**Background**
We supply handling equipment to boatyards, caravan dealers and depots. Their staff move trailers by hand or with a tractor that is too big for the shed. We need a compact electric tracked tug, walked by one person with a radio remote. It picks up a trailer by its coupling, moves it, and also carries loads on its deck. We expect to sell 60 a year, at a middle price.

**Goals**
- Lift and carry 150 kg of nose weight on 50 mm ball couplings (ISO 1103) that stand anywhere from 430 to 500 mm above the ground.
- Carry 250 kg, spread over a deck no higher than 360 mm.
- Pull 1,471 N unladen, continuously, and 3,530 N for short spells with the deck fully laden.
- Travel at 3 km/h unladen and 1 km/h at the full laden pull, and climb a 15% ramp with the deck full.
- Give half an hour of the unladen pull from one charge.
- Stop within 150 mm from 3 km/h, unladen on dry concrete, on a stop command, a lost radio link or a power failure.
- Let one person lower the load and free the tug when its power has failed.

**Constraints**
- It passes a 900 mm gateway, is no longer than 1 m, and crosses 50 mm stones and sills.
- Its mass is at most 250 kg, so that it can share a light tail lift with an attendant.
- It runs on 24 V, to suit our chargers, with 1,360 W of traction power.
- Our tow bracket bolts to the front with four M12 bolts, 90 mm apart across, in rows 197 and 247 mm above the ground.
- It works outdoors in rain, mud and gravel. Yard mechanics must be able to change worn parts with hand tools.
- The maker is a small steel fabricator with its own machine shop. The volume can't repay moulds or castings, and one fitter builds each unit.

# The design

**Grip sets a lower limit on mass**

Rubber on dry concrete gives a friction of about 0.8. Pulling 1,471 N then needs 1,471 / (0.8 × 9.81) = 187 kg, while the tail lift allows 250 kg. A light hull would only have to be ballasted, so I use welded steel and two sealed 12 V 90 Ah lead batteries of 24.5 kg each. Lithium would cost more and take away useful weight. The design figure is 207 kg.

**Where the trailer's nose rests**

The tracks touch the ground from x = 123 to 624 mm, measured from their front. A ball overhanging either end would help to tip the tug, so the ball belongs between those points.

A vertical column is the obvious lift. From the floor plate to the deck there are only 238 mm. A 174 mm stroke leaves 64 mm of guide, and 3,530 N at a ball 239 mm above the deck would press on that guide with up to 17 kN. A short arm avoids the guide but tilts the coupling: at 300 mm radius the same rise takes about 34°.

I choose a long arm, hinged at the rear, with the ball 602 mm from the hinge. It swings 17.5° and carries the ball from 385 to 559 mm above the ground, at x = 235 to 291. The nose is bent down 15°, so the ball is within 3° of upright at the top.

The ram pushes close to the ball, so the long rails carry little of the nose weight in bending. The 150 kg make 1,471 × 0.595 = 875 Nm at the hinge. The ram's lever is at least 0.45 m, so it needs about 2 kN and has 5 kN. Its 155 mm stroke takes about 15 s at 10 mm/s. Load-holding valves keep the arm up without power, and a screw lowers it by hand.

The arm is 40 × 20 × 2.5 mm S355 tube, with solid nose rails and an 8 mm top plate. Two 20 mm pins in bronze bushes carry it.

**Filling the space between the tracks**

Two 180 mm tracks, a 418 mm hull and a 10 mm gap at each side of it make 798 mm overall. The gearmotors and the ram fill the front of the hull, so the batteries stand in a central box at the rear. The clamp rods between them end 5 mm under the deck sheet, which puts the deck at 320 mm. The lowered arm stands up to 32 mm above that, so a large flat load would lie on it. Four bearers of the arm's tube, set on edge and welded to the deck over the hull's walls, carry such a load at 360 mm. The floor is a 10 mm S355 plate whose underside is at 72 mm; the bolt heads below it leave 65 mm of clearance.

**Getting the torque to the tracks**

The track's drive line runs at 100.5 mm radius. The continuous pull needs 735 × 0.1005 = 74 Nm a side, and the full pull 177 Nm plus rolling losses.

Putting the reducer straight on the sprocket's axis fails on height. The axis is 41 mm above the floor plate, and the gearbox body has a radius of 62 mm. So the gearboxes stand on the floor and drive the sprockets by 10B-1 chain, 16 to 28 teeth, inside the track loop. With the 25:1 worm that gives 43.75:1.

Each 680 W motor gives 2.16 Nm at 3,000 rpm. At 78% efficiency the sprocket gets 74 Nm. At the controller's 100 A limit it gets 210 Nm. The chain then pulls 210 / 0.071 = 3.0 kN, against a breaking load of 22 kN.

The drive axles are 42CrMo4. At full pull the 25 mm shank carries track and chain together: (1,765 × 103 + 2,750 × 39) / 1,534 = 188 MPa.

**Keeping the track on without wearing it out**

When the pull passes round the idler it loads it with 2 × 1,765 = 3,530 N. A rigid tensioner would hold that, but a stone caught in the track could overload the axle. A plain spring would yield to stones, but its whole preload would sit on the track all day.

I cage a die spring on its bolt: 128 N/mm × 28 mm = 3,580 N. It holds the 3,530 N with almost nothing to spare, so rolling losses may push the idler in by a millimetre or two. It loads the track only when something pushes, and gives 10 mm, where it reaches 4,860 N. The idler axle sees 3,530 × 117 / 4,209 = 98 MPa in its 35 mm shank. Its two 6205 bearings take about 1.8 kN each.

The idler's carrier is milled from 6061 aluminium. It slides on acetal shoes along steel rails, so mud and lost grease don't put metal on metal.

**Stopping, and getting home dead**

Spring-applied brakes sit on the motors' tails. The release switches, stop button, charger contact and radio stop contact form one chain that holds the main contactor. Any break drops traction, lift and brake coils together. A clamp in the coil circuit makes the brakes fall in fast, in an estimated 80 ms. That is 67 mm of travel at 0.83 m/s, plus 0.83² / (2 × 0.8 × 9.81) = 44 mm of skid.

Behind the front cover are both brake releases and access to the ram's lowering screw. A latched release keeps the chain open, so nobody can drive on released brakes.

**Sixty a year from a fabrication shop**

- **Hull, deck and plates:** laser cut, and bent where needed. The hull is mostly 3 mm S235 and the deck 3 mm S355.
- **Arm, rear beam and deck bearers:** sawn tube, welded in a jig. Hinge bosses, ears and axle blocks are reamed after welding, because weld shrinkage would spoil bores made earlier.
- **Track sprockets:** plasma cut from 20 mm S355, with only the hub seat and screw holes machined.
- **Axles, caps, pins and drive hubs:** turned from bar, the drive hubs from 6061. The road wheels' and idlers' hubs are thick S235 tube, bored to size after their discs are welded on.
- **Chain wheels:** C45 with milled teeth; the pinion's teeth are hardened.

Tracks, gearmotors, ram, springs, bearings, chains and most of the electrics are bought.

**Leads that survive a moving ram**

Battery leads are 35 mm² and pass the bulkhead in grommets. Only the ram's two leads flex, in a slack loop. No cable runs on the arm. Control leads run through holders in the side pods, and four drains empty the floor.

**Building it and opening it again**

The hull is welded and coated first. Then come the axles, tensioners, gearmotors, hubs, chains, wheels and tracks, followed by the ram, electrics and batteries, and last the deck and arm. The one fitter's heaviest lift after the hull is a 24.5 kg battery.

To open the hull, draw the ram's upper pin, swing the arm back and take out four deck screws. To change a track, screw the idler 18 mm forward and take the sprocket off its hub by four screws; the chain stays on.

**Check against the brief**

- **Width, length, clearance:** met, at 798, 870 (arm raised) and 65 mm against 900, 1,000 and 50 mm. Climbing a 50 mm sill is to be tested. The length is to be checked again with the new gearboxes, which may use up to 130 mm more.
- **Mass:** met against 250 kg. Adding up the pieces gives about 207 kg; to be weighed.
- **Coupling height and nose weight:** met, at 385 to 559 mm against 430 to 500, and 150 kg with 2 of the ram's 5 kN.
- **Deck:** bare height met, at 320 mm. The 250 kg are to be tested. The arm and the ram's eye stand above the deck, so a large flat load must lie clear of them. With the ball on that means packing it up to 410 mm, a miss, so the ball must be unbolted first; the 40 mm bearers then keep to 360 mm. The arm lies just under such a load, and the ram can raise 5,000 × 0.45 / 0.595 = 3,800 N at the nose against the load's 2,450 N, so a wrong press on the remote could tip it off. A lock switch in the lift relay's coil lead must prevent that; its place is still to be worked out.
- **Unladen pull:** the motors' rating equals it with nothing left for rolling losses, so it is missed; heating to be tested. Helical-bevel gearboxes must replace the worms; at 90% the sprocket gets 2.16 × 43.75 × 0.9 = 85 Nm, at a higher price. They are longer, and the brakes already end 8 mm behind the front cover, so the hull must grow forward; whether they then fit is still to be checked. At the ball it also needs nose weight. With the arm up the pull tips the tug with 1,471 × 0.559 = 822 Nm, and the tug's own weight holds back only about 370 Nm by estimate, so with a light trailer nose it is missed. Whenever the arm is raised, the controller must cap the pull, told by a switch on the hull: the tug alone tips at 370 / 0.559 = 660 N, and sooner on a ramp. The switch's place and a free input for it on the controller are still to be worked out. Under that cap the 1,471 N are missed at the ball with any trailer. The spring brakes know no cap: they hold up to the grip, 0.8 × 207 × 9.81 = 1,620 N for the tug alone, so a heavy trailer can tip the tug at a sudden stop. Brakes that come on in steps, or a lower speed with the arm up, must prevent that; to be worked out and tested.
- **Laden pull:** the torque is there by calculation, but the pull needs a friction of 3,530 / (457 × 9.81) = 0.79, against the 0.8 assumed; to be tested, and only at the low front bracket. **At the ball it is missed:** at a 500 mm coupling the pull tips the tug with 3,530 × 0.5 = 1,765 Nm, while the tug, its deck load and 150 kg of nose weight hold back about 1,350 Nm by estimate. The high ball and rear batteries cause it, and both pulls stay open there. Longer tracks would allow more; does the buyer want them?
- **Speed:** 3 km/h needs about 3,460 rpm, above the motors' rated 3,000, so it isn't shown. Their maker's curve must confirm it at light load, or they need a faster winding; to be tested. 1 km/h at full pull needs about 1,150 rpm, where the worm is less efficient than the 78% assumed; to be tested with the new gearboxes.
- **Ramp:** met by calculation. It takes 457 × 9.81 × 0.148 = 660 N of the rated 1,471 N, and the rest covers rolling losses.
- **Charge:** half an hour at 73 A, controls included, takes 37 Ah. At that rate AGM batteries give about 60% of their 90 Ah, or 54 Ah; met by calculation when new, to be tested when cold and aged.
- **Stopping:** about 110 mm by estimate once the chain opens; to be tested. A lost link adds the receiver's time-out, and more than 0.05 s of it breaks the limit. The receiver must therefore time out sooner than that, which may bring false stops. Industrial radios usually wait several times longer, so for a lost link it is missed until a quick enough one is found; whether one can be bought is still open.
- **Recovery:** the releases are there, but a fitted tow bracket must come off before the front cover does, so with it on this is missed. The cover needs hatches to the brake releases and the ram's screw, and the bracket an opening to that screw; both are to be settled with the buyer. How hard the new gearboxes turn backwards is to be tested.
- **Supply and tow bracket:** met, with 24 V, 1,360 W and M12 threads in a 12 mm plate.
- **Weather:** missed, as the ram's slot lets rain into the hull. A slit rubber apron under the deck must close it round the ram. The ram's head is 38 mm wide and moves up through the 42 mm slot and along it, so the apron's rubber and slit have to be found by trial. The rest is to be tested.
- **Service:** tracks, sprockets, chains and whole wheels come off with hand tools. Wheel bearings and hinge bushes are pressed in and need a press, so for them it is missed. I therefore supply spare wheels and drive hubs with their bearings fitted, and a screw puller for the bushes with each tug.
- **Price:** not costed; due before release. The track is moulded to order, and the volume can't repay a mould, so that is missed until a stock track is found and the wheels are made to suit.

The model that follows doesn't have eight of these changes yet: the lift's lock switch, the capped pull with its switch, the quicker receiver, the new gearboxes, the apron, the gentler stop, the recovery openings and the stock track. They hold up its release.

design.py (build123d, millimetres) builds the pieces and their assembly, and ends with product, the parts list, where each made piece names the folder of its shop programs. Its other words: bodies: what moves as one, the first standing still; joins: how the copies of a body hold; joints: a tree, each at 0 in the pose drawn; stops: copies that meet at the end of a range; loops: pins that close a linkage; couples: gears, screws, belts and cables; rolls: how it runs on the floor; springs: their two ends; cables: drawn only; order: each copy with the way it comes from, and how far; show: about six seconds of the product at work; along: threaded on before the wire is fixed; carries: the load of its use; yearly: how many are made in a year; spec: the ratings, loads, sizes and flows of such a product; drives: what moves each axis; tools: tool points with their payload. Part 1 of 3:

FILE: design.py
"""Radio-controlled tracked load tug with a lifting tow ball. x runs from the tracks' front to the rear; the left side is -y."""
import math

from build123d import *


SIDES = (-1, 1)
SHEET, PLATE, HEAVY = 3, 6, 10
BEND_R = 3
BEND = SHEET + BEND_R

# Hull
FRONT, REAR, HALF = 21, 821, 209
FLOOR_UNDER = 72
FLOOR = FLOOR_UNDER + HEAVY
FLOOR_TAIL_HALF = 197
DECK_TOP, DECK_T = 320, 3
DECK_UNDER = DECK_TOP - DECK_T
WALL_TOP = DECK_TOP - BEND
WALL_IN = HALF - SHEET
WALL_SEAM = 368
WALL_LIP, WALL_RETURN = 21, 29  # flanges under the deck and behind the front cover
BULKHEAD_X = 441
BOX_HALF = 142
BAY_TOP = 203
LUG_X = 705
POD_UNDER, POD_REAR = 150, 800
BEAM, BEAM_UNDER = 50, 265
HINGE_BAR_X = 643
HITCH_HALF, HITCH_FOOT, HITCH_T = 65, 40, 12  # backing plate
HITCH_HOLES = [(y, z) for y in (-45, 45) for z in (197, 247)]
COVER_SCREWS = [(y, z) for y in (-193, 193) for z in (127, 277)]
DECK_SCREW_X, DECK_SCREW_Z = (62, 745), 285
DECK_PLAY, DECK_END_PLAY = 2, 2  # all round the welded hull; shims fill it at the screws
DRAINS = [(60, -60), (60, 60), (400, 0), (808, 0)]
CLINCH = {4: (5.4, 7.9, 2), 5: (6.4, 8.7, 2), 6: (8.7, 11, 4)}  # self-clinching nuts: hole, body, height
WELD_GAP = 0.2
DECK_SLOT = (183, 303, 42)
BEARER_L, BEARERS = 80, [(90, 196), (650, 140)]  # over the hull's walls; a flat load on them clears the lowered arm by 8, with the ball off
SKIRT, SKIRT_DEEP, SKIRT_TAB = 297, 277, 269
BLOCK, BLOCK_L, BLOCK_CROWN = 50, 40, 22  # axle blocks

# Running gear
TRACK_Y, TRACK_W, TRACK_LINKS = 309, 180, 32
CARCASS, LUG_H, GUIDE_H, DRIVE_BAR = 15, 16, 21, 17
TREAD = CARCASS + LUG_H
SPROCKET_SEAT, ROLLER_R, IDLER_R = 92, 80, 110
SPROCKET = (123, TREAD + SPROCKET_SEAT)
ROLLER = (416, TREAD + ROLLER_R)
IDLER = (624, TREAD + IDLER_R)
SPROCKET_TEETH, SPROCKET_TIP, SPROCKET_T, SPROCKET_EYE = 12, 111, 20, 46
HUB_D, HUB_PILOT, HUB_PCD, HUB_NOSE, HUB_TAIL, HUB_HOLE = 88, 58, 72, 10, 11.5, 8.5
HUB_THREAD, HEAD_POCKET = 22, (14, 8)  # M8 from both ends of the hub; the sprocket's screws lie flush in its outer face
CUP_IN, RIM_WALL = 32, 4
DISC_T, DISC_INSET = PLATE, 1  # the discs take the guide teeth's side thrust in a turn
ROLLER_RIM, IDLER_RIM = 30, 38
ROLLER_HUB, IDLER_HUB = (45, 118), (65, 86)  # diameter, length
BIG_BEARING, SMALL_BEARING = (25, 52, 15), (20, 37, 9)  # 6205 and 6904
SHANK, COLLAR = 25, 32  # stub axles
IDLER_SHANK, IDLER_COLLAR, IDLER_NECK, IDLER_LEAD_IN = 35, 48, 36, 1.5  # 100 MPa in the shank at full pull
END_PLAY, SEAT_STEP = 0.5, 2.5
STEEL_PRESS, ALLOY_PRESS = 0.02, 0.04  # outer rings: N7 in steel, P7 in aluminium
AXLE_WASHER, SLOT_WASHER, LOCK_WASHER = (13, 37, 3), (8.4, 21, 4), (8.7, 13.5, 2.5)  # ISO 7093, DIN 7349, DIN 25201

# Final drive: ISO 606 10B-1 chain, 16 to 28 teeth; it runs at least 9 clear of the track's inside
CHAIN_PITCH, CHAIN_ROLLER, CHAIN_INSIDE, CHAIN_LINKS, CHAIN_Y = 15.875, 10.16, 9.65, 42, 245
TOOTH_W, TOOTH_SEAT = 9, 5.2
PINION_TEETH, RING_TEETH, PINION_D, RING_D = 16, 28, 88, 148
PINION = (272, 168.5)
PINION_HUB, PINION_L, SHAFT_D = 52, 30, 25
KEY_W, KEY_H, KEY_L, KEY_SUNK, KEYWAY = 8, 7, 25, 4, 15.8  # DIN 6885
PINION_Y = CHAIN_Y + TOOTH_W / 2 - PINION_L
HUB_Y = CHAIN_Y + TOOTH_W / 2
HUB_L = TRACK_Y - SPROCKET_T / 2 - HUB_Y

# Gearmotors
GEARBOX_Y, GEARBOX_BOSS, GEARBOX_RATIO, WORM_UP = 148, (90, 61), 25, 63
GEARBOX_FEET = [(x, y) for x in (-60, 60) for y in (-37, 37)]
BOSS_SEAL = (GEARBOX_BOSS[0] - 3, 110, 3)  # stretched on the boss, it shuts the slot in the wall
CHAIN_TAKE_UP = 4  # the gearbox slides rearward in slots to tension its chain
MOTOR_D, MOTOR_FACE, MOTOR_L, BRAKE_L = 110, -62, 144, 34

# Tensioners. The spring is caged on its bolt, between the head and two jammed nuts ahead of the lug, so its preload doesn't load the track;
# turning the bolt in the carrier sets the idler, and the spring's friction on both washers, 12 N m, keeps it set.
# The 3580 N hold the 3530 N that the full pull puts on the idler. A stone pushes it on, to 4860 N at the bolt's shoulder.
SPRING_Y, SPRING_Z = 172, 105
SPRING_D, SPRING_BORE, SPRING_GAPS, SPRING_GAP, SPRING_FITTED, SPRING_FREE = 39, 20.5, 11, 1.6, 99, 127  # ISO 10243, for a 40 hole and a 20 rod
RECOIL = 10
SLACKEN, TAKE_UP = 18, 12  # the bolt's adjustment: forward to change the track, rearward for a worn one
BOLT_ROD, BOLT_M, BOLT_L, BOLT_THREAD, STOP_NUT = 20, 16, 175, 70, 8
# The carrier runs on four greased acetal shoes, 174 and 193 apart; it would jam only at a friction of 0.53, over twice that of a dry shoe
CARRIER_T, CARRIER_GAP, SLIDE_PLAY, SLIDE_HEADROOM = 40, 2, 0.3, 1
LUG_RISE = 2  # the lug's hole is drawn out upward: the bolt may rise 2.75 in it, and has risen 1.1 when the rear upper shoe takes the idler's load
SHOE_D, SHOE_H, SHOE_IN, SHOE_PRESS = 32, 10, 19, 0.1
RAIL_W, RAIL_H, RAIL_X, RAIL_BOLTS = 16, 10, 448, (22, 117, 212)

# Lift arm, in its own frame: the hinge is the origin, and the lowered arm points to -x
HINGE = (830, 290)
LIFT, LIFT_LEAST, LIFT_MOST = 9.6, 0.3, 17.8  # as it stands, and at both ends of the ram's stroke; the rod's eye is screwed in or out until the lowered nose clears the deck by 4
TUBE_W, TUBE_H, TUBE_WALL, TUBE_R = 40, 20, 2.5, 3
ARM_UNDER = 31
ARM_TOP = ARM_UNDER + TUBE_H
ARM_REAR, ARM_KINK, ARM_FRONT, ARM_SPLAY = 20, -107, -528, 35
ARM_WIDE, ARM_NARROW = 239, 40  # the rails' centre lines
ARM_IN = ARM_WIDE - TUBE_W / 2
ARM_NECK = ARM_KINK - (ARM_WIDE - ARM_NARROW) / math.tan(math.radians(ARM_SPLAY))
CROSS_X = (-74, -275)
TOP_REAR, TOP_REAR_HALF, TOP_HALF, TOP_T = -262, 142, 57, 8
NOSE_X, NOSE_ANGLE, NOSE_L, NOSE_R = -540, 15, 77, 14
TOP_SLOT = (-562, -471, 30)
TOP_HOLES = [(-341, y) for y in (-15, 15)] + [(-311, y) for y in (-45, -15, 15, 45)]
PLUG_HOLES = [(x, y) for x in (-503, -473, -422) for y in (-ARM_NARROW, ARM_NARROW)]
BALL_ALONG, BALL_D, BALL_NECK, BALL_UP = 45, 50, 29, 40  # ISO 1103 ball
BALL_COLLAR, BALL_SPIGOT = (38, 5), (28, 2)  # room for a 5 mm fillet weld round the collar, and a 4 mm one in the flange's hole
FLANGE_L, FLANGE_W = 62, 108
FLANGE_BOLTS = [(x, y) for x in (-20, 20) for y in (-38, 38)]
EAR_W, EAR_T, EAR_UNDER = 45, 20, -22
HINGE_PIN, HINGE_BUSH, HINGE_BOSS, HINGE_BOSS_L, HINGE_LOCK_Y = 20, 25, 32, 76, 150
HINGE_GAP, BUSH_FLANGE, HINGE_PIN_L = 0.5, 4, 102
HINGE_SHIM = 2  # picked for each side, to take up the weldments' scatter and centre the arm on the ram
BOSS_Y = ARM_IN - BUSH_FLANGE - HINGE_GAP - HINGE_SHIM - HINGE_BOSS_L
PIN_D, CLIP_GROOVE, CLIP_T, CLIP_SLOT = 12, 9, 1.1, 1.15
ROD_PIN = (-542, 40.5)
FORK = 2 * ARM_NARROW - TUBE_W
FOOT_PIN, FOOT_HOLE = (112, 112), 12.2
VENT, VENT_X, VENT_OUT = 8, 8, 12  # outboard of the rail's centre line, and 4 clear of the ear's and the end plate's 4 mm fillet welds
ROD_D, EYE_D, EYE_W, CYLINDER_L, ROD_L = 25, 24, 26, 254, 235
PUMP_OFF, PUMP_D, PUMP_END, PISTON_D, PISTON_L = 56, 60, 205, 32, 14

# Electrics
BATTERY = (168, 260, 211)
BATTERY_X, BATTERY_PLAY = (533, 712), 2
POST = (48, 95, 9)
CLAMP_X, CLAMP_ROD_Y = sum(BATTERY_X) / 2, 30
SHELF_TOP, SHELF_FRONT, SHELF_HALF = 193, 347, 185
SHELF_SCREWS = [(y, 172) for y in (-110, 0, 110)]
SHELF_X, SHELF_R, STANDOFF_D = 391, 4, 4.2
BOARD, BOARD_R, BOARD_Y, STANDOFF = (82, 90, 1.6), 3, -137, 8
BOARD_HOLES = [(x, y) for x in (-36, 36) for y in (-40, 0, 40)]
# Place on the board, and ways: no two plugs are alike
PLUGS = {"supply": (-10, 36, 2), "panel": (24, -30, 4), "switchgear": (-24, -5, 6), "motors": (-24, 24, 12), "radio": (24, -5, 10), "controller": (24, 21, 8)}
PLUG_PITCH, PLUG_H = 4.2, 23
FUSES = {"Control": (-80, 16), "Charge": (-60, 16), "Main": (-34, 28), "Lift": (-8, 16)}  # y, and the holder's width
FUSE_STUD, FUSE_H, FUSE_SCREWS = 15, 30, [(-34, 0), (34, 0)]
RELAY_Y, RELAY_W, RELAY_H = 21, 34, 40
RELAY_POSTS = {"A": (-21, 6), "B": (-7, 6), "plus": (7, 6), "minus": (21, 6), "coils": (0, -10)}
CONTROLLER, CONTROLLER_Y = (80, 140, 44), 112
CONTROLLER_SCREWS = [(x, y) for x in (-30, 30) for y in (-64, 64)]
CONTROLLER_POSTS = {"plus": (-28, -44), "minus": (10, -44), "left 1": (-28, -22), "left 2": (-28, -2), "right 1": (-28, 22), "right 2": (-28, 42)}
CONTROLLER_SOCKET = (31, -44)
CONTACTOR, CONTACTOR_SCREW, CONTACTOR_STUD, CONTACTOR_DEEP = (331, 286), 12, 11, 68
POWER_LEAD, LEAD_Z, LEAD_HOLE = 11, 303, 18
LEAD_HOLES = [(FUSES["Main"][0], LEAD_Z), (CONTROLLER_Y + CONTROLLER_POSTS["minus"][1], LEAD_Z)]
SEVEN_CORE = 7  # sheathed lead of 7 x 0.75 mm2, to the receiver and to each brake
LANES, LANE_Z, HOLDER_X = (184.5, 193, 200), 215, (520, 610)  # three ways run side by side through each pod
LANE_BORES, HOLDER_WALL = (SEVEN_CORE + 0.5, 5.2, 5.2), 1
PANEL_Y = (BOX_HALF + WALL_IN) / 2
KEY_Z, GAUGE_Z, STOP_Z, SOCKET_Z = 240, 187, 226, 174
KEY_FLANGE, KEY_BODY, KEY_STUD, KEY_BEHIND, KEY_BARREL = (44, 4), 36, 10, 48, 26
KEY_SCREWS = [(y, z) for y in (-17, 17) for z in (-17, 17)]
PANEL_HOLE, GAUGE_HOLE = 22.5, 52.5
RADIO, RADIO_AT, GLAND_X = (37, 80, 57), (-35, 233), 16
RADIO_SCREWS = [(y, z) for y in (-30, 30) for z in (-18, 18)]
RADIO_LEAD_Y, RADIO_LEAD_BORE, RADIO_LEAD_HOLE = -126, 10, 14  # the lead begins its bend to the gland inside the grommet
LABEL, LABEL_AT = (90, 52, 1), (87, 224)

TAP_DRILL = {3: 2.5, 4: 3.3, 5: 4.2, 6: 5, 8: 6.8, 10: 8.5, 12: 10.2, 16: 14}
CLEAR = {3: 3.4, 4: 4.5, 5: 5.5, 6: 6.6, 8: 9, 10: 11, 12: 13.5, 16: 17.5}
AXLE_THREAD = (24, 30)  # tapped and drilled depth
CARRIER_THREAD = (48, 56)
BASE = (Align.CENTER, Align.CENTER, Align.MIN)


def sin(a):
    return math.sin(math.radians(a))


def cos(a):
    return math.cos(math.radians(a))


def tan(a):
    return math.tan(math.radians(a))


def polar(r, a, centre=(0, 0)):
    return centre[0] + r * cos(a), centre[1] + r * sin(a)


def outline(plane, corners):
    """A closed outline; a corner is (u, v), or (u, v, radius) if it is rounded."""
    corners = list(corners)
    if sum(a[0] * b[1] - a[1] * b[0] for a, b in zip(corners, corners[1:] + corners[:1])) < 0:
        corners.reverse()
    with BuildSketch(plane) as shape:
        Polygon(*[c[:2] for c in corners], align=None)
        for u, v, r in (c for c in corners if len(c) == 3):
            fillet(shape.vertices().sort_by_distance((u, v, 0))[0], r)
    return shape.sketch


def circles(plane, centres, d):
    with BuildSketch(plane) as shape:
        with Locations(*centres):
            Circle(d / 2)
    return shape.sketch


def slots(plane, centres, d, travel, angle=0):
    """Holes that are drawn out by travel, at that angle to the plane's x."""
    with BuildSketch(plane) as shape:
        with Locations(*[polar(travel / 2, angle, centre) for centre in centres]):
            SlotCenterToCenter(travel, d, rotation=angle)
    return shape.sketch


def both_sides(half):
    """An outline that is symmetric in its second coordinate."""
    return half + [(c[0], -c[1], *c[2:]) for c in reversed(half)]


def across(half):
    """An outline that is symmetric in its first coordinate."""
    return half + [(-c[0], *c[1:]) for c in reversed(half)]


def bend_section(plane, centre, start, radius=BEND_R, thick=SHEET):
    """The quarter ring of a sheet bend."""
    with BuildSketch(plane) as shape:
        with BuildLine():
            inner = CenterArc(centre, radius, start, 90)
            outer = CenterArc(centre, radius + thick, start, 90)
            Line(inner @ 0, outer @ 0)
            Line(inner @ 1, outer @ 1)
        make_face()
    return shape.sketch


def side_plane(y):
    """x and z at that y; it faces -y."""
    return Plane.XZ.offset(-y)


def tapped_end(d, z, way, depths=AXLE_THREAD, point=70):
    """Half section of a blind tapped hole that starts at z, from its mouth to the drill's point."""
    core = TAP_DRILL[d] / 2
    return [(d / 2, z), (d / 2, z + way * depths[0]), (core, z + way * depths[0]), (core, z + way * depths[1]), (0, z + way * (depths[1] + core / tan(point)))]


def ring_section(bore, d, length, edge=0.5):
    return [(bore / 2 + edge, 0), (d / 2 - edge, 0), (d / 2, edge), (d / 2, length - edge), (d / 2 - edge, length), (bore / 2 + edge, length), (bore / 2, length - edge), (bore / 2, edge)]


def seat_section(bearing, z0, z1, press):
    """A bore with a bearing seat at each end, from z1 back to z0."""
    r, waist, w = (bearing[1] - press) / 2, bearing[1] / 2 - SEAT_STEP, bearing[2]
    return [(r + 0.5, z1), (r, z1 - 0.5), (r, z1 - w), (waist, z1 - w), (waist, z0 + w), (r, z0 + w), (r, z0 + 0.5), (r + 0.5, z0)]


# ---------------------------------------------------------------- hull
GEARBOX_BOLTS = [(PINION[0] + x, s * GEARBOX_Y + y) for s in SIDES for x, y in GEARBOX_FEET]
RAIL_HOLES = [(RAIL_X + x, s * SPRING_Y) for s in SIDES for x in RAIL_BOLTS]
CLAMP_RODS = [(CLAMP_X, s * CLAMP_ROD_Y) for s in SIDES]
BAY_X = BULKHEAD_X + SHEET
BOX_IN = BOX_HALF - SHEET
POD_W = WALL_IN - BOX_HALF
BEAM_REAR = POD_REAR + BEAM


def make_floor():
    with BuildPart() as floor:
        taper = HALF - FLOOR_TAIL_HALF
        extrude(outline(Plane.XY, both_sides([(FRONT, HALF), (BAY_X + 6, HALF), (BAY_X + 6 + taper, FLOOR_TAIL_HALF), (REAR, FLOOR_TAIL_HALF, 15)])), HEAVY)
        extrude(circles(Plane.XY, RAIL_HOLES + DRAINS, HEAVY), HEAVY, mode=Mode.SUBTRACT)
        extrude(slots(Plane.XY, GEARBOX_BOLTS, HEAVY, CHAIN_TAKE_UP), HEAVY, mode=Mode.SUBTRACT)
        extrude(circles(Plane.XY, CLAMP_RODS, 8), HEAVY, mode=Mode.SUBTRACT)
        with BuildSketch():  # windows, closed by the battery trays and by the gearboxes, which they cool
            with Locations(*[(x, 0) for x in BATTERY_X]):
                RectangleRounded(BATTERY[0] - 28, BATTERY[1] - 28, 20)
            with Locations(*[(PINION[0] + CHAIN_TAKE_UP / 2, s * GEARBOX_Y) for s in SIDES]):
                RectangleRounded(88, 56, 12)
        extrude(amount=HEAVY, mode=Mode.SUBTRACT)
    return floor.part


def make_right_wall():
    nose = FRONT + SHEET
    with BuildPart() as wall:
        extrude(outline(side_plane(HALF), [(nose + BEND, FLOOR), (WALL_SEAM, FLOOR), (WALL_SEAM, DECK_UNDER - BEND), (nose + BEND, DECK_UNDER - BEND)]), SHEET)
        top = Plane.YZ.offset(nose + BEND + SHEET)
        extrude(bend_section(top, (HALF - BEND, DECK_UNDER - BEND), 0), WALL_SEAM - top.origin.X)
        extrude(outline(top, [(HALF - WALL_LIP, DECK_UNDER), (HALF - BEND, DECK_UNDER), (HALF - BEND, DECK_UNDER - SHEET), (HALF - WALL_LIP, DECK_UNDER - SHEET)]), WALL_SEAM - top.origin.X)
        foot, high = Plane.XY.offset(FLOOR), DECK_UNDER - BEND - SHEET - FLOOR
        extrude(bend_section(foot, (nose + BEND, HALF - BEND), 90), high)
        extrude(outline(foot, [(nose, HALF - WALL_RETURN), (nose + SHEET, HALF - WALL_RETURN), (nose + SHEET, HALF - BEND), (nose, HALF - BEND)]), high)
        extrude(slots(side_plane(HALF), [PINION], GEARBOX_BOSS[0] + 2, CHAIN_TAKE_UP), SHEET, mode=Mode.SUBTRACT)
        extrude(circles(side_plane(HALF), [SPROCKET], COLLAR + 4), SHEET, mode=Mode.SUBTRACT)
        extrude(circles(side_plane(HALF), [(DECK_SCREW_X[0], DECK_SCREW_Z)], CLINCH[6][0]), SHEET, mode=Mode.SUBTRACT)
        extrude(circles(Plane.YZ.offset(nose), [p for p in COVER_SCREWS if p[0] > 0], CLINCH[5][0]), SHEET, mode=Mode.SUBTRACT)
    return wall.part


def make_left_wall():
    right = make_right_wall()
    with BuildPart() as wall:
        add(right)
        mirror(about=Plane.XZ, mode=Mode.REPLACE)
        extrude(circles(side_plane(-WALL_IN), [(CONTACTOR[0] + s * CONTACTOR_SCREW, CONTACTOR[1]) for s in SIDES], CLEAR[5]), SHEET, mode=Mode.SUBTRACT)
    return wall.part


def make_pod_wall():
    with BuildPart() as wall:
        extrude(outline(Plane.XY, [(WALL_SEAM, FLOOR), (BAY_X, FLOOR), (BAY_X, BAY_TOP, 3), (LUG_X, BAY_TOP, 3), (LUG_X, POD_UNDER), (POD_REAR, POD_UNDER, BEND),
                                   (POD_REAR, BEAM_UNDER), (HINGE_BAR_X, BEAM_UNDER), (HINGE_BAR_X, WALL_TOP), (WALL_SEAM, WALL_TOP)]), SHEET)
        extrude(circles(Plane.XY, [ROLLER], COLLAR + 4), SHEET, mode=Mode.SUBTRACT)
    return wall.part


def make_front_cover():
    with BuildPart() as cover:
        extrude(outline(Plane.XY, across([(HALF, FLOOR, 2), (HALF, WALL_TOP, 2)])), SHEET)
        extrude(circles(Plane.XY, HITCH_HOLES, 17), SHEET, mode=Mode.SUBTRACT)
        extrude(circles(Plane.XY, COVER_SCREWS, CLEAR[5]), SHEET, mode=Mode.SUBTRACT)
    return cover.part


def make_hitch_plate():
    """Tapped M12 on 90 x 50 for a front tow bracket; its top carries the deck."""
    with BuildPart() as plate:
        extrude(outline(Plane.XY, across([(HITCH_FOOT, FLOOR), (HITCH_FOOT, 150, 30), (HITCH_HALF, 180, 30), (HITCH_HALF, 262, 30), (20, 290, 20), (20, DECK_UNDER)])), HITCH_T)
        extrude(circles(Plane.XY, HITCH_HOLES, 12), HITCH_T, mode=Mode.SUBTRACT)
        extrude(outline(Plane.XY, across([(FORK / 2 - 4, FLOOR + 18, 10), (FORK / 2 - 4, 262, 10)])), HITCH_T, mode=Mode.SUBTRACT)
    return plate.part


def make_foot_lug():
    """Carries the actuator's foot pin and braces the hitch plate."""
    x, z = FOOT_PIN
    heel = FRONT + SHEET + HITCH_T
    with BuildPart() as lug:
        extrude(outline(Plane.XY, [(heel, FLOOR), (x + 30, FLOOR), (x + 30, z + 5, 20), (heel + 12, 230, 5), (heel, 230)]), PLATE)
        extrude(circles(Plane.XY, [FOOT_PIN], FOOT_HOLE), PLATE, mode=Mode.SUBTRACT)
        extrude(outline(Plane.XY, [(heel + 14, FLOOR + 16, 8), (x - 22, FLOOR + 16, 8), (x - 22, z + 26, 8), (heel + 14, 185, 6)]), PLATE, mode=Mode.SUBTRACT)
    return lug.part


def make_bulkhead():
    with BuildPart() as wall:
        step = BAY_TOP + SHEET
        extrude(outline(Plane.XY, across([(WALL_IN, FLOOR), (WALL_IN, step), (BOX_HALF, step, 3), (BOX_HALF, DECK_UNDER)])), SHEET)
        extrude(circles(Plane.XY, SHELF_SCREWS, CLEAR[6]), SHEET, mode=Mode.SUBTRACT)
        extrude(circles(Plane.XY, LEAD_HOLES, LEAD_HOLE), SHEET, mode=Mode.SUBTRACT)
        with BuildSketch():  # air passes to the batteries
            with Locations(*[(s * 65, z) for s in SIDES for z in (125, 240)]):
                RectangleRounded(110, 64, 12)
        extrude(amount=SHEET, mode=Mode.SUBTRACT)
    return wall.part


def make_box_side():
    with BuildPart() as wall:
        extrude(outline(Plane.XY, [(BAY_X, FLOOR), (POD_REAR, FLOOR), (POD_REAR, DECK_UNDER), (BAY_X, DECK_UNDER)]), SHEET)
        with BuildSketch():  # windows to the side pod
            with Locations(*[(x, 260) for x in BATTERY_X]):
                RectangleRounded(152, 86, 15)
        extrude(amount=SHEET, mode=Mode.SUBTRACT)
    return wall.part


def make_box_rear():
    with BuildPart() as wall:
        section = both_sides([(REAR, BOX_HALF, BEND), (POD_REAR, BOX_HALF)])[:2] + both_sides([(POD_REAR, BOX_IN), (REAR - SHEET, BOX_IN, BEND_R)]) + [(POD_REAR, -BOX_HALF), (REAR, -BOX_HALF, BEND)]
        extrude(outline(Plane.XY.offset(FLOOR), section), BEAM_UNDER - FLOOR)
        face = Plane.YZ.offset(REAR - SHEET)
        extrude(circles(face, [(RADIO_AT[0] + y, RADIO_AT[1] + z) for y, z in RADIO_SCREWS], CLEAR[4]), SHEET, mode=Mode.SUBTRACT)
        extrude(circles(face, [(RADIO_LEAD_Y, RADIO_AT[1])], RADIO_LEAD_HOLE), SHEET, mode=Mode.SUBTRACT)
    return wall.part


def make_bay_roof():
    """For the right side as drawn, and the left side upside down."""
    with BuildPart() as roof:
        extrude(outline(Plane.XY, both_sides([(BAY_X, POD_W / 2), (LUG_X + HEAVY, POD_W / 2)])), SHEET)
        extrude(circles(Plane.XY, [(RAIL_X + x, SPRING_Y - PANEL_Y) for x in RAIL_BOLTS], CLEAR[8]), SHEET, mode=Mode.SUBTRACT)
    return roof.part


def make_spring_lug():
    with BuildPart() as lug:
        tail = FLOOR_TAIL_HALF
        extrude(outline(Plane.XY, [(BOX_HALF, FLOOR), (tail, FLOOR), (tail, POD_UNDER - 20, 5), (WALL_IN, POD_UNDER - 10, 5), (WALL_IN, BAY_TOP), (BOX_HALF, BAY_TOP)]), HEAVY)
        extrude(slots(Plane.XY, [(SPRING_Y, SPRING_Z)], CLEAR[BOLT_M], LUG_RISE, 90), HEAVY, mode=Mode.SUBTRACT)
    return lug.part


def pod_end(side, holes):
    """Underside and rear face of a side pod, about the pod's middle; holes: (y, z, diameter)."""
    top, inner = BEAM_UNDER + 8, POD_REAR - SHEET
    with BuildPart() as end:
        extrude(outline(Plane.XZ, [(LUG_X + HEAVY, POD_UNDER), (POD_REAR, POD_UNDER, BEND), (POD_REAR, top), (inner, top), (inner, POD_UNDER + SHEET, BEND_R), (LUG_X + HEAVY, POD_UNDER + SHEET)]), POD_W / 2, both=True)
        face, bar = Plane.YZ.offset(inner), side * (HALF - HEAVY - PANEL_Y)
        extrude(outline(face, [(bar, BEAM_UNDER), (side * POD_W, BEAM_UNDER), (side * POD_W, top), (bar, top)]), SHEET, mode=Mode.SUBTRACT)
        for y, z, d in holes:
            extrude(circles(face, [(y, z)], d), SHEET, mode=Mode.SUBTRACT)
    return end.part


def make_left_pod_end():
    return pod_end(-1, [(0, KEY_Z, KEY_BODY + 1), (0, GAUGE_Z, GAUGE_HOLE), *((y, KEY_Z + z, 4) for y, z in KEY_SCREWS)])


def make_right_pod_end():
    return pod_end(1, [(0, STOP_Z, PANEL_HOLE), (0, SOCKET_Z, PANEL_HOLE)])


def make_hinge_bar():
    with BuildPart() as bar:
        extrude(outline(Plane.XY, [(HINGE_BAR_X, BEAM_UNDER), (BEAM_REAR, BEAM_UNDER, 4), (BEAM_REAR, WALL_TOP, 4), (HINGE_BAR_X, WALL_TOP)]), HEAVY)
        extrude(circles(Plane.XY, [HINGE], HINGE_BOSS + 2 * WELD_GAP), HEAVY, mode=Mode.SUBTRACT)
        extrude(circles(Plane.XY, [(DECK_SCREW_X[1], DECK_SCREW_Z)], 6), HEAVY, mode=Mode.SUBTRACT)
    return bar.part


BEAM_R = 4
BEAM_HOLES = [(HINGE[0] - POD_REAR - BEAM / 2, s * HINGE_LOCK_Y) for s in SIDES]


def make_rear_beam():
    with BuildPart() as beam:
        with BuildSketch(Plane.XZ):
            RectangleRounded(BEAM, BEAM, BEAM_R)
            RectangleRounded(BEAM - 2 * SHEET, BEAM - 2 * SHEET, BEAM_R - SHEET, mode=Mode.SUBTRACT)
        extrude(amount=HALF - HEAVY, both=True)
        extrude(circles(Plane.XY, BEAM_HOLES, HEAVY), -BEAM, mode=Mode.SUBTRACT)
    return beam.part


BOSS_LOCK = HINGE_LOCK_Y - BOSS_Y


def make_hinge_boss():
    """Takes the hinge pin, and the screw that locks it from below."""
    with BuildPart() as boss:
        revolve(outline(Plane.XZ, ring_section(HINGE_PIN, HINGE_BOSS, HINGE_BOSS_L, 1)), Axis.Z)
        extrude(circles(Plane.YZ, [(0, BOSS_LOCK)], 6), HINGE_BOSS, mode=Mode.SUBTRACT)
    return boss.part


def axle_block(axle):
    with BuildPart() as block:
        Box(BLOCK_L, BLOCK, axle[1] - FLOOR + BLOCK_CROWN, align=BASE)
        extrude(circles(Plane.XZ, [(0, axle[1] - FLOOR)], SHANK), BLOCK, both=True, mode=Mode.SUBTRACT)
        chamfer(block.edges().filter_by(GeomType.CIRCLE), 0.5)
    return block.part


def make_sprocket_block():
    return axle_block(SPROCKET)


def make_roller_block():
    return axle_block(ROLLER)


def make_deck():
    x0, x1, half = FRONT - DECK_END_PLAY + BEND_R, BEAM_REAR + DECK_END_PLAY - BEND_R, HALF + DECK_PLAY - BEND_R
    outer = BEND_R + DECK_T
    root = DECK_TOP - outer
    tab, tip = SKIRT - SKIRT_TAB, SKIRT_DEEP - SKIRT_TAB
    nose, tail = DECK_SCREW_X
    side = [(x0 - outer, root), (x0 - outer, SKIRT, 2), (nose - tab, SKIRT, 5), (nose, SKIRT_TAB, 8), (nose + tab, SKIRT, 5), (353, SKIRT, 5), (373, SKIRT_DEEP, 5),
            (tail - tip, SKIRT_DEEP, 3), (tail, SKIRT_TAB, 8), (tail + tab, SKIRT, 5), (798, SKIRT, 5), (809, 308, 5), (x1 + outer, 308, 2), (x1 + outer, root)]
    lap = half + BEND_R - 0.4
    with BuildPart() as deck:
        extrude(outline(Plane.XY.offset(DECK_UNDER), both_sides([(x0, half), (x1, half)])), DECK_T)
        for s in SIDES:
            extrude(bend_section(Plane.YZ.offset(x0), (s * half, root), 45 - 45 * s, thick=DECK_T), x1 - x0)
            extrude(outline(side_plane(s * (half + outer)), side), s * DECK_T)
        extrude(bend_section(Plane.XZ, (x0, root), 90, thick=DECK_T), half, both=True)
        extrude(outline(Plane.YZ.offset(x0 - outer), across([(lap, root), (lap, SKIRT, 2), (half - 5, SKIRT, 3), (half - 25, SKIRT_DEEP, 5)])), DECK_T)
        extrude(bend_section(Plane.XZ, (x1, root), 0, thick=DECK_T), half, both=True)
        extrude(outline(Plane.YZ.offset(x1 + BEND_R), across([(lap, root), (lap, SKIRT, 2)])), DECK_T)
        extrude(outline(Plane.XY.offset(DECK_UNDER), both_sides([(DECK_SLOT[0], DECK_SLOT[2] / 2, 7), (DECK_SLOT[1], DECK_SLOT[2] / 2, 7)])), DECK_T, mode=Mode.SUBTRACT)
        extrude(circles(Plane.XZ, [(x, DECK_SCREW_Z) for x in DECK_SCREW_X], 7.5), HALF + outer, both=True, mode=Mode.SUBTRACT)
    return deck.part


def make_deck_bearer():
    """A length of the arm's tube, which stands on edge."""
    return arm_member(BEARER_L, 0, 0)


def make_rating_plate():
    with BuildPart() as plate:
        with BuildSketch():
            RectangleRounded(*LABEL[:2], 2)
        extrude(amount=LABEL[2])
    return plate.part


# ---------------------------------------------------------------- belts
def loop(a, ra, b, rb):
    """Round two circles: the directions to where the upper and the lower run leave them, and a run's length."""
    span = math.dist(a, b)
    line, spread = math.degrees(math.atan2(b[1] - a[1], b[0] - a[0])), math.degrees(math.acos((ra - rb) / span))
    return line + spread, line - spread, span * sin(spread)


def on_loop(a, ra, b, rb, step_a, step_b, links, first, k):
    """Place and outward direction of link k. Link 0 lies on circle a at the angle first; a link takes step_a degrees there, step_b on circle b."""
    upper, lower, _ = loop(a, ra, b, rb)
    wrap_a, wrap_b = (360 - upper + lower) / step_a, (upper - lower) / step_b
    run = (links - wrap_a - wrap_b) / 2
    k = (k + (first - upper) / step_a) % links
    if k < wrap_a:
        return polar(ra, upper + k * step_a, a), upper + k * step_a
    if wrap_a + run <= k < wrap_a + run + wrap_b:
        turn = lower + (k - wrap_a - run) * step_b
        return polar(rb, turn, b), turn
    turn, share = (lower, (k - wrap_a) / run) if k < wrap_a + run else (upper, (links - k) / run)
    return tuple(p + (q - p) * share for p, q in zip(polar(ra, turn, a), polar(rb, turn, b))), turn


def track_place(k):
    """On the drive bars' line, with z outward and x along the track."""
    ra, rb = SPROCKET_SEAT + DRIVE_BAR / 2, IDLER_R + DRIVE_BAR / 2
    step = 360 / SPROCKET_TEETH
    (x, z), turn = on_loop(SPROCKET, ra, IDLER, rb, step, step * ra / rb, TRACK_LINKS, 180, k)
    return Pos(x, 0, z) * Rot(0, 90 - turn, 0)


def track_outline(plane, grown):
    ra, rb = SPROCKET_SEAT + grown, IDLER_R + grown
    upper, lower, _ = loop(SPROCKET, ra, IDLER, rb)
    with BuildSketch(plane) as shape:
        with BuildLine():
            front = ThreePointArc([polar(ra, a, SPROCKET) for a in (upper, 180, lower)])
            rear = ThreePointArc([polar(rb, a, IDLER) for a in (lower, 0, upper)])
            Line(front @ 1, rear @ 0)
            Line(rear @ 1, front @ 0)
        make_face()
    return shape.sketch


def make_track():
    """Rubber on steel cords, with a steel bar, two guide teeth and two staggered lugs to a link."""
    inner, slot = -DRIVE_BAR / 2, SPROCKET_T / 2 + 3
    with BuildPart() as lug:
        loft([outline(Plane.XY.offset(inner + CARCASS - 3), across([(22, slot + 1), (22, TRACK_W / 2 - 0.5)])),
              outline(Plane.XY.offset(inner + TREAD + 1), across([(11, slot + 6), (11, TRACK_W / 2 - 8)]))], ruled=True)
    with BuildPart() as guide:
        loft([outline(Plane.XY.offset(inner + 3), across([(14, slot + 1), (14, CUP_IN - 1.5)])),
              outline(Plane.XY.offset(inner - GUIDE_H), across([(5, slot + 2), (5, CUP_IN - 7)]))], ruled=True)
    with BuildPart() as bar:
        extrude(outline(side_plane(slot), across([(4, inner + 0.2), (8.3, inner + 4.5), (8.3, inner + CARCASS - 2)])), 2 * slot)
    with BuildPart() as track:
        extrude(track_outline(side_plane(TRACK_W / 2), CARCASS), TRACK_W)
        extrude(track_outline(side_plane(TRACK_W / 2), 0), TRACK_W, mode=Mode.SUBTRACT)
        extrude(track_outline(side_plane(slot), TREAD), 2 * slot, mode=Mode.SUBTRACT)
        with Locations(*[track_place(k) for k in range(TRACK_LINKS)]):
            add(bar.part)
        with Locations(*[track_place(k) * Rot(0, 0, turn) for k in range(TRACK_LINKS) for turn in (0, 180)]):
            add(guide.part)
        with Locations(*[track_place(k / 2) * Rot(0, 0, 180 * k) for k in range(2 * TRACK_LINKS)]):
            add(lug.part)
        extrude(track_outline(side_plane(TRACK_W), TREAD), 2 * TRACK_W, mode=Mode.INTERSECT)
    return track.part


def pitch_radius(teeth):
    return CHAIN_PITCH / 2 / sin(180 / teeth)


def chain_pin(k):
    return on_loop(SPROCKET, pitch_radius(RING_TEETH), PINION, pitch_radius(PINION_TEETH), 360 / RING_TEETH, 360 / PINION_TEETH, CHAIN_LINKS, 180, k)


def make_chain():
    pins = [chain_pin(k)[0] for k in range(CHAIN_LINKS)]
    links = [Location(((a[0] + b[0]) / 2, (a[1] + b[1]) / 2), math.degrees(math.atan2(b[1] - a[1], b[0] - a[0]))) for a, b in zip(pins, pins[1:] + pins[:1])]
    inside, leaf = CHAIN_INSIDE / 2, 1.7
    with BuildPart() as chain:
        for layer, high in enumerate((14.5, 13)):
            with BuildSketch(side_plane(inside + (layer + 1) * leaf), side_plane(-inside - layer * leaf)):
                with Locations(*links[layer::2]):
                    SlotCenterToCenter(CHAIN_PITCH, high)
            extrude(amount=leaf)
        extrude(circles(Plane.XZ, pins, CHAIN_ROLLER), inside, both=True)
        extrude(circles(Plane.XZ, pins, 5), 9.5, both=True)
    return chain.part


# ---------------------------------------------------------------- drive
def tooth_gap(teeth):
    """One gap of a 10B-1 wheel, on +x: the flanks' outer ends, middles and tangent points, and the root."""
    r, step, flank = pitch_radius(teeth), 360 / teeth, CHAIN_PITCH - TOOTH_SEAT
    neighbour, chord = polar(r, step), step / 2 - 90
    return [polar(flank, chord + a, neighbour) for a in (40, 20, 0)], (r - TOOTH_SEAT, 0)


def tooth_gaps(teeth):
    (far, middle, near), root = tooth_gap(teeth)
    flip = lambda p: (p[0], -p[1])
    with BuildSketch() as gap:
        with BuildLine():
            ThreePointArc(far, middle, near)
            ThreePointArc(near, root, flip(near))
            ThreePointArc(flip(near), flip(middle), flip(far))
            Line(flip(far), far)
        make_face()
    with BuildSketch() as gaps:
        with PolarLocations(0, teeth):
            add(gap.sketch)
    return gaps.sketch


HUB_BOLTS = [polar(HUB_PCD / 2, 45 + 90 * k) for k in range(4)]
SET_SCREW_Z = 10


def make_pinion():
    web = PINION_L - TOOTH_W
    with BuildPart() as pinion:
        revolve(outline(Plane.XZ, [(SHAFT_D / 2 + 0.5, 0), (PINION_HUB / 2 - 1, 0), (PINION_HUB / 2, 1), (PINION_HUB / 2, web, 1.5), (PINION_D / 2 - 4, web), (PINION_D / 2, web + 1.5), (PINION_D / 2, PINION_L - 1.5),
                                   (PINION_D / 2 - 4, PINION_L), (SHAFT_D / 2 + 0.5, PINION_L), (SHAFT_D / 2, PINION_L - 0.5), (SHAFT_D / 2, 0.5)]), Axis.Z)
        extrude(tooth_gaps(PINION_TEETH), PINION_L, mode=Mode.SUBTRACT)
        extrude(outline(Plane.XY, both_sides([(0, KEY_W / 2), (KEYWAY, KEY_W / 2)])), PINION_L, mode=Mode.SUBTRACT)
        extrude(circles(Plane.YZ, [(0, SET_SCREW_Z)], 6), PINION_HUB, mode=Mode.SUBTRACT)
    return pinion.part


def make_chain_ring():
    with BuildPart() as ring:
        revolve(outline(Plane.XZ, [(HUB_PILOT / 2 + 0.5, 0), (RING_D / 2 - 4, 0), (RING_D / 2, 1.5), (RING_D / 2, TOOTH_W - 1.5), (RING_D / 2 - 4, TOOTH_W), (HUB_PILOT / 2 + 0.5, TOOTH_W), (HUB_PILOT / 2, TOOTH_W - 0.5), (HUB_PILOT / 2, 0.5)]), Axis.Z)
        extrude(tooth_gaps(RING_TEETH), TOOTH_W, mode=Mode.SUBTRACT)
        extrude(circles(Plane.XY, HUB_BOLTS, HUB_HOLE), TOOTH_W, mode=Mode.SUBTRACT)
    return ring.part


def make_drive_hub():
    pilot, r = HUB_PILOT / 2 - 0.02, HUB_D / 2
    z0, z1 = -HUB_TAIL, HUB_L + HUB_NOSE
    with BuildPart() as hub:
        revolve(outline(Plane.XZ, [(pilot - 0.5, z0), (pilot, z0 + 0.5), (pilot, 0), (r - 1, 0), (r, 1), (r, HUB_L - 1), (r - 1, HUB_L), (pilot, HUB_L), (pilot, z1 - 0.5), (pilot - 0.5, z1)] + seat_section(BIG_BEARING, z0, z1, ALLOY_PRESS)), Axis.Z)
        extrude(circles(Plane.XY, HUB_BOLTS, TAP_DRILL[8]), HUB_L, mode=Mode.SUBTRACT)
        for z in (0, HUB_L - HUB_THREAD):
            extrude(circles(Plane.XY.offset(z), HUB_BOLTS, 8), HUB_THREAD, mode=Mode.SUBTRACT)
    return hub.part


SPROCKET_RECESS = HUB_NOSE + 0.5


def make_track_sprocket():
    step, root = 360 / SPROCKET_TEETH, SPROCKET_SEAT
    corners = []
    for k in range(SPROCKET_TEETH):
        corners += [(*polar(root / cos(6.5), k * step + 6.5), 6), (*polar(SPROCKET_TIP, k * step + 11), 4), (*polar(SPROCKET_TIP, k * step + 19), 4), (*polar(root / cos(6.5), k * step + 23.5), 6)]
    with BuildPart() as sprocket:
        extrude(outline(Plane.XY, corners), SPROCKET_T)
        with BuildSketch():
            for k in range(4):
                SlotArc(Edge.make_circle(64, start_angle=90 * k - 16, end_angle=90 * k + 16), 27)
            Circle(SPROCKET_EYE / 2)
        extrude(amount=SPROCKET_T, mode=Mode.SUBTRACT)
        Cylinder(HUB_PILOT / 2, SPROCKET_RECESS, align=BASE, mode=Mode.SUBTRACT)
        chamfer(sprocket.edges().filter_by(GeomType.CIRCLE).group_by(Axis.Z)[0].filter_by(lambda e: abs(e.radius - HUB_PILOT / 2) < 0.01), 0.5)
        extrude(circles(Plane.XY, HUB_BOLTS, HUB_HOLE), SPROCKET_T, mode=Mode.SUBTRACT)
        extrude(circles(Plane.XY.offset(SPROCKET_T), HUB_BOLTS, HEAD_POCKET[0]), -HEAD_POCKET[1], mode=Mode.SUBTRACT)
    return sprocket.part


# ---------------------------------------------------------------- axles and wheels
DRIVE_SPAN = (HUB_Y - HUB_TAIL, HUB_Y + HUB_L + HUB_NOSE)
ROLLER_SPAN = (TRACK_Y - ROLLER_HUB[1] / 2, TRACK_Y + ROLLER_HUB[1] / 2)
IDLER_SPAN = (TRACK_Y - IDLER_HUB[1] / 2, TRACK_Y + IDLER_HUB[1] / 2)
CARRIER_FACE = SPRING_Y + CARRIER_T / 2


def stub_axle(held, face, span, bearing, thread, d=SHANK, collar=COLLAR, neck=COLLAR, root=0.6):
    """From the face that its collar bears on: a shank into the block, the collar and its neck, and the journal of both bearings."""
    shank, r, waist, journal = d / 2 - 0.01, collar / 2, neck / 2, bearing[0] / 2 - 0.01
    z0, z1, z2 = END_PLAY - held, span[0] - face, span[1] - END_PLAY - face
    shoulder = min(waist - 0.5, journal + 2.5)
    taper = [(r, 10), (waist, 22)] if neck < collar else []
    with BuildPart() as axle:
        revolve(outline(Plane.XZ, tapped_end(12, z0, 1)[::-1] + [(shank - 1, z0), (shank, z0 + 1), (shank, 0, root), (r - 0.5, 0), (r, 0.5), *taper, (waist, z1 - waist + shoulder), (shoulder, z1), (journal, z1), (journal, z2 - 1), (journal - 1, z2)]
                        + tapped_end(thread, z2, -1)), Axis.Z)
    return axle.part


def make_drive_axle():
    return stub_axle(BLOCK, WALL_IN, DRIVE_SPAN, BIG_BEARING, 12)


def make_roller_axle():
    return stub_axle(BLOCK, WALL_IN, ROLLER_SPAN, SMALL_BEARING, 10)


def make_idler_axle():
    return stub_axle(CARRIER_T - CAP_NOSE, CARRIER_FACE, IDLER_SPAN, BIG_BEARING, 10, IDLER_SHANK, IDLER_COLLAR, IDLER_NECK, IDLER_LEAD_IN)


def spacer_tube(bearing):
    return bearing[0] + 5, bearing[0] + 1


def bearing_spacer(span, bearing):
    d, bore = spacer_tube(bearing)
    with BuildPart() as spacer:
        revolve(outline(Plane.XZ, ring_section(bore, d, span[1] - span[0] - 2 * bearing[2], 0.3)), Axis.Z)
    return spacer.part


def make_drive_spacer():
    return bearing_spacer(DRIVE_SPAN, BIG_BEARING)


def make_roller_spacer():
    return bearing_spacer(ROLLER_SPAN, SMALL_BEARING)


def make_idler_spacer():
    return bearing_spacer(IDLER_SPAN, BIG_BEARING)


DRIVE_CAP, WHEEL_CAP, CAP_NOSE = 15, 8, 1.5
SUNK = {10: (22.4, 6), 12: (26.88, 8)}  # ISO 10642: head and key


def make_drive_cap():
    with BuildPart() as cap:
        revolve(outline(Plane.XZ, [(CLEAR[12] / 2, 0), (15, 0), (15.5, 0.5), (15.5, 2), (22, 2), (22, DRIVE_CAP - 2), (20, DRIVE_CAP), (CLEAR[12] / 2, DRIVE_CAP)]), Axis.Z)
    return cap.part


def wheel_cap(nose, d, screw=10):
    hole, head = CLEAR[screw] / 2, SUNK[screw][0] / 2
    with BuildPart() as cap:
        revolve(outline(Plane.XZ, [(hole, 0), (nose / 2, 0), (nose / 2, CAP_NOSE), (d / 2, CAP_NOSE), (d / 2, WHEEL_CAP - 2), (d / 2 - 2, WHEEL_CAP), (head, WHEEL_CAP), (hole, WHEEL_CAP - head + hole)]), Axis.Z)
    return cap.part


def make_roller_cap():
    return wheel_cap(24, 42)


def make_idler_cap():
    return wheel_cap(31, 36)


def make_carrier_cap():
    """Draws the idler axle's collar against the carrier."""
    return wheel_cap(IDLER_SHANK - 0.5, IDLER_COLLAR, 12)


def wheel_hub(size, bearing):
    r, half = size[0] / 2, size[1] / 2
    with BuildPart() as hub:
        revolve(outline(Plane.XZ, [(r - 1, -half), (r, 1 - half), (r, half - 1), (r - 1, half)] + seat_section(bearing, -half, half, STEEL_PRESS)), Axis.Z)
    return hub.part


def make_roller_hub():
    return wheel_hub(ROLLER_HUB, SMALL_BEARING)


def make_idler_hub():
    return wheel_hub(IDLER_HUB, BIG_BEARING)


def wheel_disc(r, hub):
    with BuildPart() as disc:
        with BuildSketch():
            Circle(r - RIM_WALL - WELD_GAP)
            Circle(hub[0] / 2 + WELD_GAP, mode=Mode.SUBTRACT)
        extrude(amount=DISC_T)
    return disc.part


def make_roller_disc():
    return wheel_disc(ROLLER_R, ROLLER_HUB)


def make_idler_disc():
    return wheel_disc(IDLER_R, IDLER_HUB)


def wheel_rim(r, width):
    with BuildPart() as rim:
        with BuildSketch():
            Circle(r)
            Circle(r - RIM_WALL, mode=Mode.SUBTRACT)
        extrude(amount=width)
    return rim.part


def make_roller_rim():
    return wheel_rim(ROLLER_R, ROLLER_RIM)


def make_idler_rim():
    return wheel_rim(IDLER_R, IDLER_RIM)


# ---------------------------------------------------------------- tensioner
THRUST_WASHER, HEAD_WASHER = (17, 30, 3), (21, 37, 3)  # ISO 7089
NUTS_X = LUG_X - THRUST_WASHER[2] - 2 * STOP_NUT
RAIL_L, TOP_RAIL_L = NUTS_X - RECOIL - 2 - RAIL_X, LUG_X - 4 - RAIL_X
# The carrier, about the idler's axle; its lower rear corner is cut away for the nuts
CARRIER_X = (BAY_X + SLACKEN - IDLER[0], LUG_X - TAKE_UP - IDLER[0])
CARRIER_Z = (FLOOR + CARRIER_GAP - IDLER[1], BAY_TOP - CARRIER_GAP - SLIDE_HEADROOM - IDLER[1])
NOTCH = (NUTS_X - TAKE_UP - IDLER[0], SPRING_Z + 26 - IDLER[1])
CARRIER_EDGE = [(CARRIER_X[0], CARRIER_Z[0]), (NOTCH[0], CARRIER_Z[0]), (*NOTCH, 9), (CARRIER_X[1], NOTCH[1]), (CARRIER_X[1], CARRIER_Z[1]), (CARRIER_X[0], CARRIER_Z[1])]
CARRIER_WINDOW = [(-148, -36, 12), (-34, -36, 12), (-34, 38, 12), (-148, 38, 12)]
GROOVE_W, GROOVE_H = RAIL_W + 4, SHOE_H - 1
SHOE_X = ((CARRIER_X[0] + SHOE_IN, NOTCH[0] - SHOE_IN), (CARRIER_X[0] + SHOE_IN, CARRIER_X[1] - SHOE_IN))  # below, above
SHOE_SLOT = (RAIL_W + SLIDE_PLAY, RAIL_H - CARRIER_GAP)
BOLT_SHOULDER = HEAD_WASHER[2] + SPRING_FITTED - RECOIL


def make_carrier():
    """Straddles a rail above and below, which only its shoes touch; the tension bolt draws it rearward."""
    with BuildPart() as carrier:
        extrude(outline(Plane.XZ, CARRIER_EDGE), CARRIER_T / 2, both=True)
        extrude(circles(Plane.XZ, [(0, 0)], IDLER_SHANK), CARRIER_T, both=True, mode=Mode.SUBTRACT)
        chamfer(carrier.edges().filter_by(GeomType.CIRCLE).filter_by(lambda e: e.is_closed), IDLER_LEAD_IN)
        for z, shoes, s in zip(CARRIER_Z, SHOE_X, SIDES):
            extrude(outline(Plane.XY.offset(z), both_sides([(x, GROOVE_W / 2) for x in CARRIER_X])), -s * GROOVE_H, mode=Mode.SUBTRACT)
            extrude(circles(Plane.XY.offset(z), [(x, 0) for x in shoes], SHOE_D), -s * SHOE_H, mode=Mode.SUBTRACT)
        extrude(outline(Plane.XZ, CARRIER_WINDOW), CARRIER_T, both=True, mode=Mode.SUBTRACT)
        bolt = Plane((NOTCH[0], 0, SPRING_Z - IDLER[1]), x_dir=(0, 1, 0), z_dir=(0, 0, 1))
        revolve(outline(bolt, [(0, 0)] + tapped_end(BOLT_M, 0, 1, CARRIER_THREAD, 59)), Axis(bolt.origin, (1, 0, 0)), mode=Mode.SUBTRACT)
    return carrier.part


def make_slide_shoe():
    """Pressed into the carrier; its slot faces +z."""
    r, (wide, deep) = (SHOE_D + SHOE_PRESS) / 2, SHOE_SLOT
    with BuildPart() as shoe:
        revolve(outline(Plane.XZ, [(0, 0), (r - 0.5, 0), (r, 0.5), (r, SHOE_H), (0, SHOE_H)]), Axis.Z)
        extrude(outline(Plane.YZ, across([(wide / 2, SHOE_H - deep), (wide / 2, SHOE_H)])), SHOE_D, both=True, mode=Mode.SUBTRACT)
    return shoe.part


def guide_rail(length):
    with BuildPart() as rail:
        Box(length, RAIL_W, RAIL_H, align=(Align.MIN, Align.CENTER, Align.MIN))
        extrude(circles(Plane.XY, [(x, 0) for x in RAIL_BOLTS], 8), RAIL_H, mode=Mode.SUBTRACT)
    return rail.part


def make_rail():
    return guide_rail(RAIL_L)


def make_top_rail():
    return guide_rail(TOP_RAIL_L)

def make_tension_bolt():
    """Its rod guides the spring, and its shoulder meets the lug before the spring closes."""
    r, m, (flats, high) = BOLT_ROD / 2 - 0.05, BOLT_M / 2, HEX[BOLT_ROD]
    with BuildPart() as bolt:
        revolve(outline(Plane.XZ, [(0, -BOLT_L), (m - 1.5, -BOLT_L), (m, 1.5 - BOLT_L), (m, -BOLT_SHOULDER, 0.6), (r, -BOLT_SHOULDER), (r, 0, 0.6), (18, 0), (18, high - 2), (flats / 2 - 0.5, high), (0, high)]), Axis.Z)
        extrude(hexagon(-BOLT_L, flats), BOLT_L + high, mode=Mode.INTERSECT)
    return bolt.part


def make_spring():
    """Die spring of flat wire, with closed and ground ends, at its fitted length."""
    end = 3
    lead = (SPRING_FITTED - 2 * end - SPRING_GAP) / SPRING_GAPS
    inner, outer = SPRING_BORE / 2 - 1, SPRING_D / 2 + 1
    with BuildPart() as gap:
        section = outline(Plane.XZ, [(inner, 0), (outer, 0), (outer, SPRING_GAP), (inner, SPRING_GAP)])
        sweep(section, Edge.make_helix(lead, lead, (inner + outer) / 2), is_frenet=True)
    with BuildPart() as spring:
        Cylinder(SPRING_D / 2, SPRING_FITTED, align=BASE)
        Cylinder(SPRING_BORE / 2, SPRING_FITTED, align=BASE, mode=Mode.SUBTRACT)
        with Locations(*[Pos(0, 0, end + k * lead) * Rot(0, 0, 90) for k in range(SPRING_GAPS)]):
            add(gap.part, mode=Mode.SUBTRACT)
    return spring.part


# ---------------------------------------------------------------- arm
MITRE = ARM_SPLAY / 2
DIAGONAL_L = (ARM_WIDE - ARM_NARROW) / sin(ARM_SPLAY)
CROSS_HALF = ARM_WIDE - (ARM_KINK - CROSS_X[1]) * tan(ARM_SPLAY) - TUBE_W / 2 / cos(ARM_SPLAY)
# length on the centre line, mitre at the start, mitre at the end
REAR_RAIL, DIAGONAL_RAIL, NOSE_RAIL = (ARM_REAR - ARM_KINK, -MITRE, 0), (DIAGONAL_L, -MITRE, -MITRE), (ARM_NECK - ARM_FRONT, 0, -MITRE)
REAR_CROSS, FRONT_CROSS = (2 * ARM_IN, 0, 0), (2 * CROSS_HALF, ARM_SPLAY, -ARM_SPLAY)


def arm_member(length, start, end, hollow=True):
    w = TUBE_W / 2
    with BuildPart() as member:
        with BuildSketch(Plane.YZ.offset(-TUBE_W)):
            if hollow:
                RectangleRounded(TUBE_W, TUBE_H, TUBE_R)
                RectangleRounded(TUBE_W - 2 * TUBE_WALL, TUBE_H - 2 * TUBE_WALL, TUBE_R - TUBE_WALL, mode=Mode.SUBTRACT)
            else:
                Rectangle(TUBE_W, TUBE_H)
        extrude(amount=length + 2 * TUBE_W)
        split(bisect_by=Plane((0, 0, 0), z_dir=(cos(start), -sin(start), 0)))
        split(bisect_by=Plane((length, 0, 0), z_dir=(-cos(end), sin(end), 0)))
    return member.part


def make_rear_rail():
    """For the right side. A hole in its lower wall vents and drains the welded arm at its low end."""
    tube = arm_member(*REAR_RAIL)
    with BuildPart() as rail:
        add(tube)
        extrude(circles(Plane.XY, [(VENT_X - ARM_KINK, VENT_OUT)], VENT), -TUBE_H, mode=Mode.SUBTRACT)
    return rail.part


def make_left_rear_rail():
    right = make_rear_rail()
    with BuildPart() as rail:
        add(right)
        mirror(about=Plane.XZ, mode=Mode.REPLACE)
    return rail.part


def make_diagonal_rail():
    return arm_member(*DIAGONAL_RAIL)


def make_nose_rail():
    return arm_member(*NOSE_RAIL, hollow=False)


def make_rear_cross_bar():
    return arm_member(*REAR_CROSS)


def make_front_cross_bar():
    return arm_member(*FRONT_CROSS)


NOSE = Plane((NOSE_X, 0, ARM_TOP + TOP_T), x_dir=(cos(NOSE_ANGLE), 0, sin(NOSE_ANGLE)), z_dir=(-sin(NOSE_ANGLE), 0, cos(NOSE_ANGLE)))
BALL_BOLTS = [(x - BALL_ALONG, y) for x, y in FLANGE_BOLTS]
NOSE_KNEE = NOSE_X + TOP_T * tan(NOSE_ANGLE / 2)


def on_nose(along, up):
    p = NOSE.from_local_coords((-along, 0, up))
    return p.X, p.Z


def make_top_plate():
    with BuildPart() as plate:
        extrude(outline(Plane.XZ, [(TOP_REAR, ARM_TOP), (TOP_REAR, ARM_TOP + TOP_T), (NOSE_X, ARM_TOP + TOP_T, NOSE_R + TOP_T), on_nose(NOSE_L, 0), on_nose(NOSE_L, -TOP_T), (NOSE_KNEE, ARM_TOP, NOSE_R)]), TOP_REAR_HALF, both=True)
        extrude(outline(Plane.XY, both_sides([(NOSE_X - NOSE_L, TOP_HALF), (ARM_NECK, TOP_HALF, 20), (TOP_REAR, TOP_REAR_HALF, 6)])), 2 * ARM_TOP, mode=Mode.INTERSECT)
        top = Plane.XY.offset(ARM_TOP)
        extrude(outline(top, both_sides([(NOSE_X + 10, TOP_SLOT[2] / 2), (TOP_SLOT[1], TOP_SLOT[2] / 2, 4)])), TOP_T, mode=Mode.SUBTRACT)
        extrude(outline(NOSE.offset(TOP_T), both_sides([(TOP_SLOT[0] - NOSE_X, TOP_SLOT[2] / 2, 4), (15, TOP_SLOT[2] / 2)])), -3 * TOP_T, mode=Mode.SUBTRACT)
        extrude(circles(top, TOP_HOLES, 7), TOP_T, mode=Mode.SUBTRACT)
        extrude(circles(top, PLUG_HOLES, 7), TOP_T, mode=Mode.SUBTRACT)
        extrude(circles(NOSE, BALL_BOLTS, 8), -TOP_T, mode=Mode.SUBTRACT)
    return plate.part


def make_cheek():
    """Carries the rod's pin, and the nose from below."""
    with BuildPart() as cheek:
        extrude(outline(Plane.XY, [(ARM_FRONT, ARM_UNDER), (ARM_FRONT, ARM_TOP), (NOSE_KNEE, ARM_TOP, NOSE_R + 2), on_nose(NOSE_L - 14, -TOP_T), (on_nose(NOSE_L - 14, -TOP_T)[0], ARM_UNDER)]), PLATE)
        extrude(circles(Plane.XY, [ROD_PIN], PIN_D), PLATE, mode=Mode.SUBTRACT)
    return cheek.part
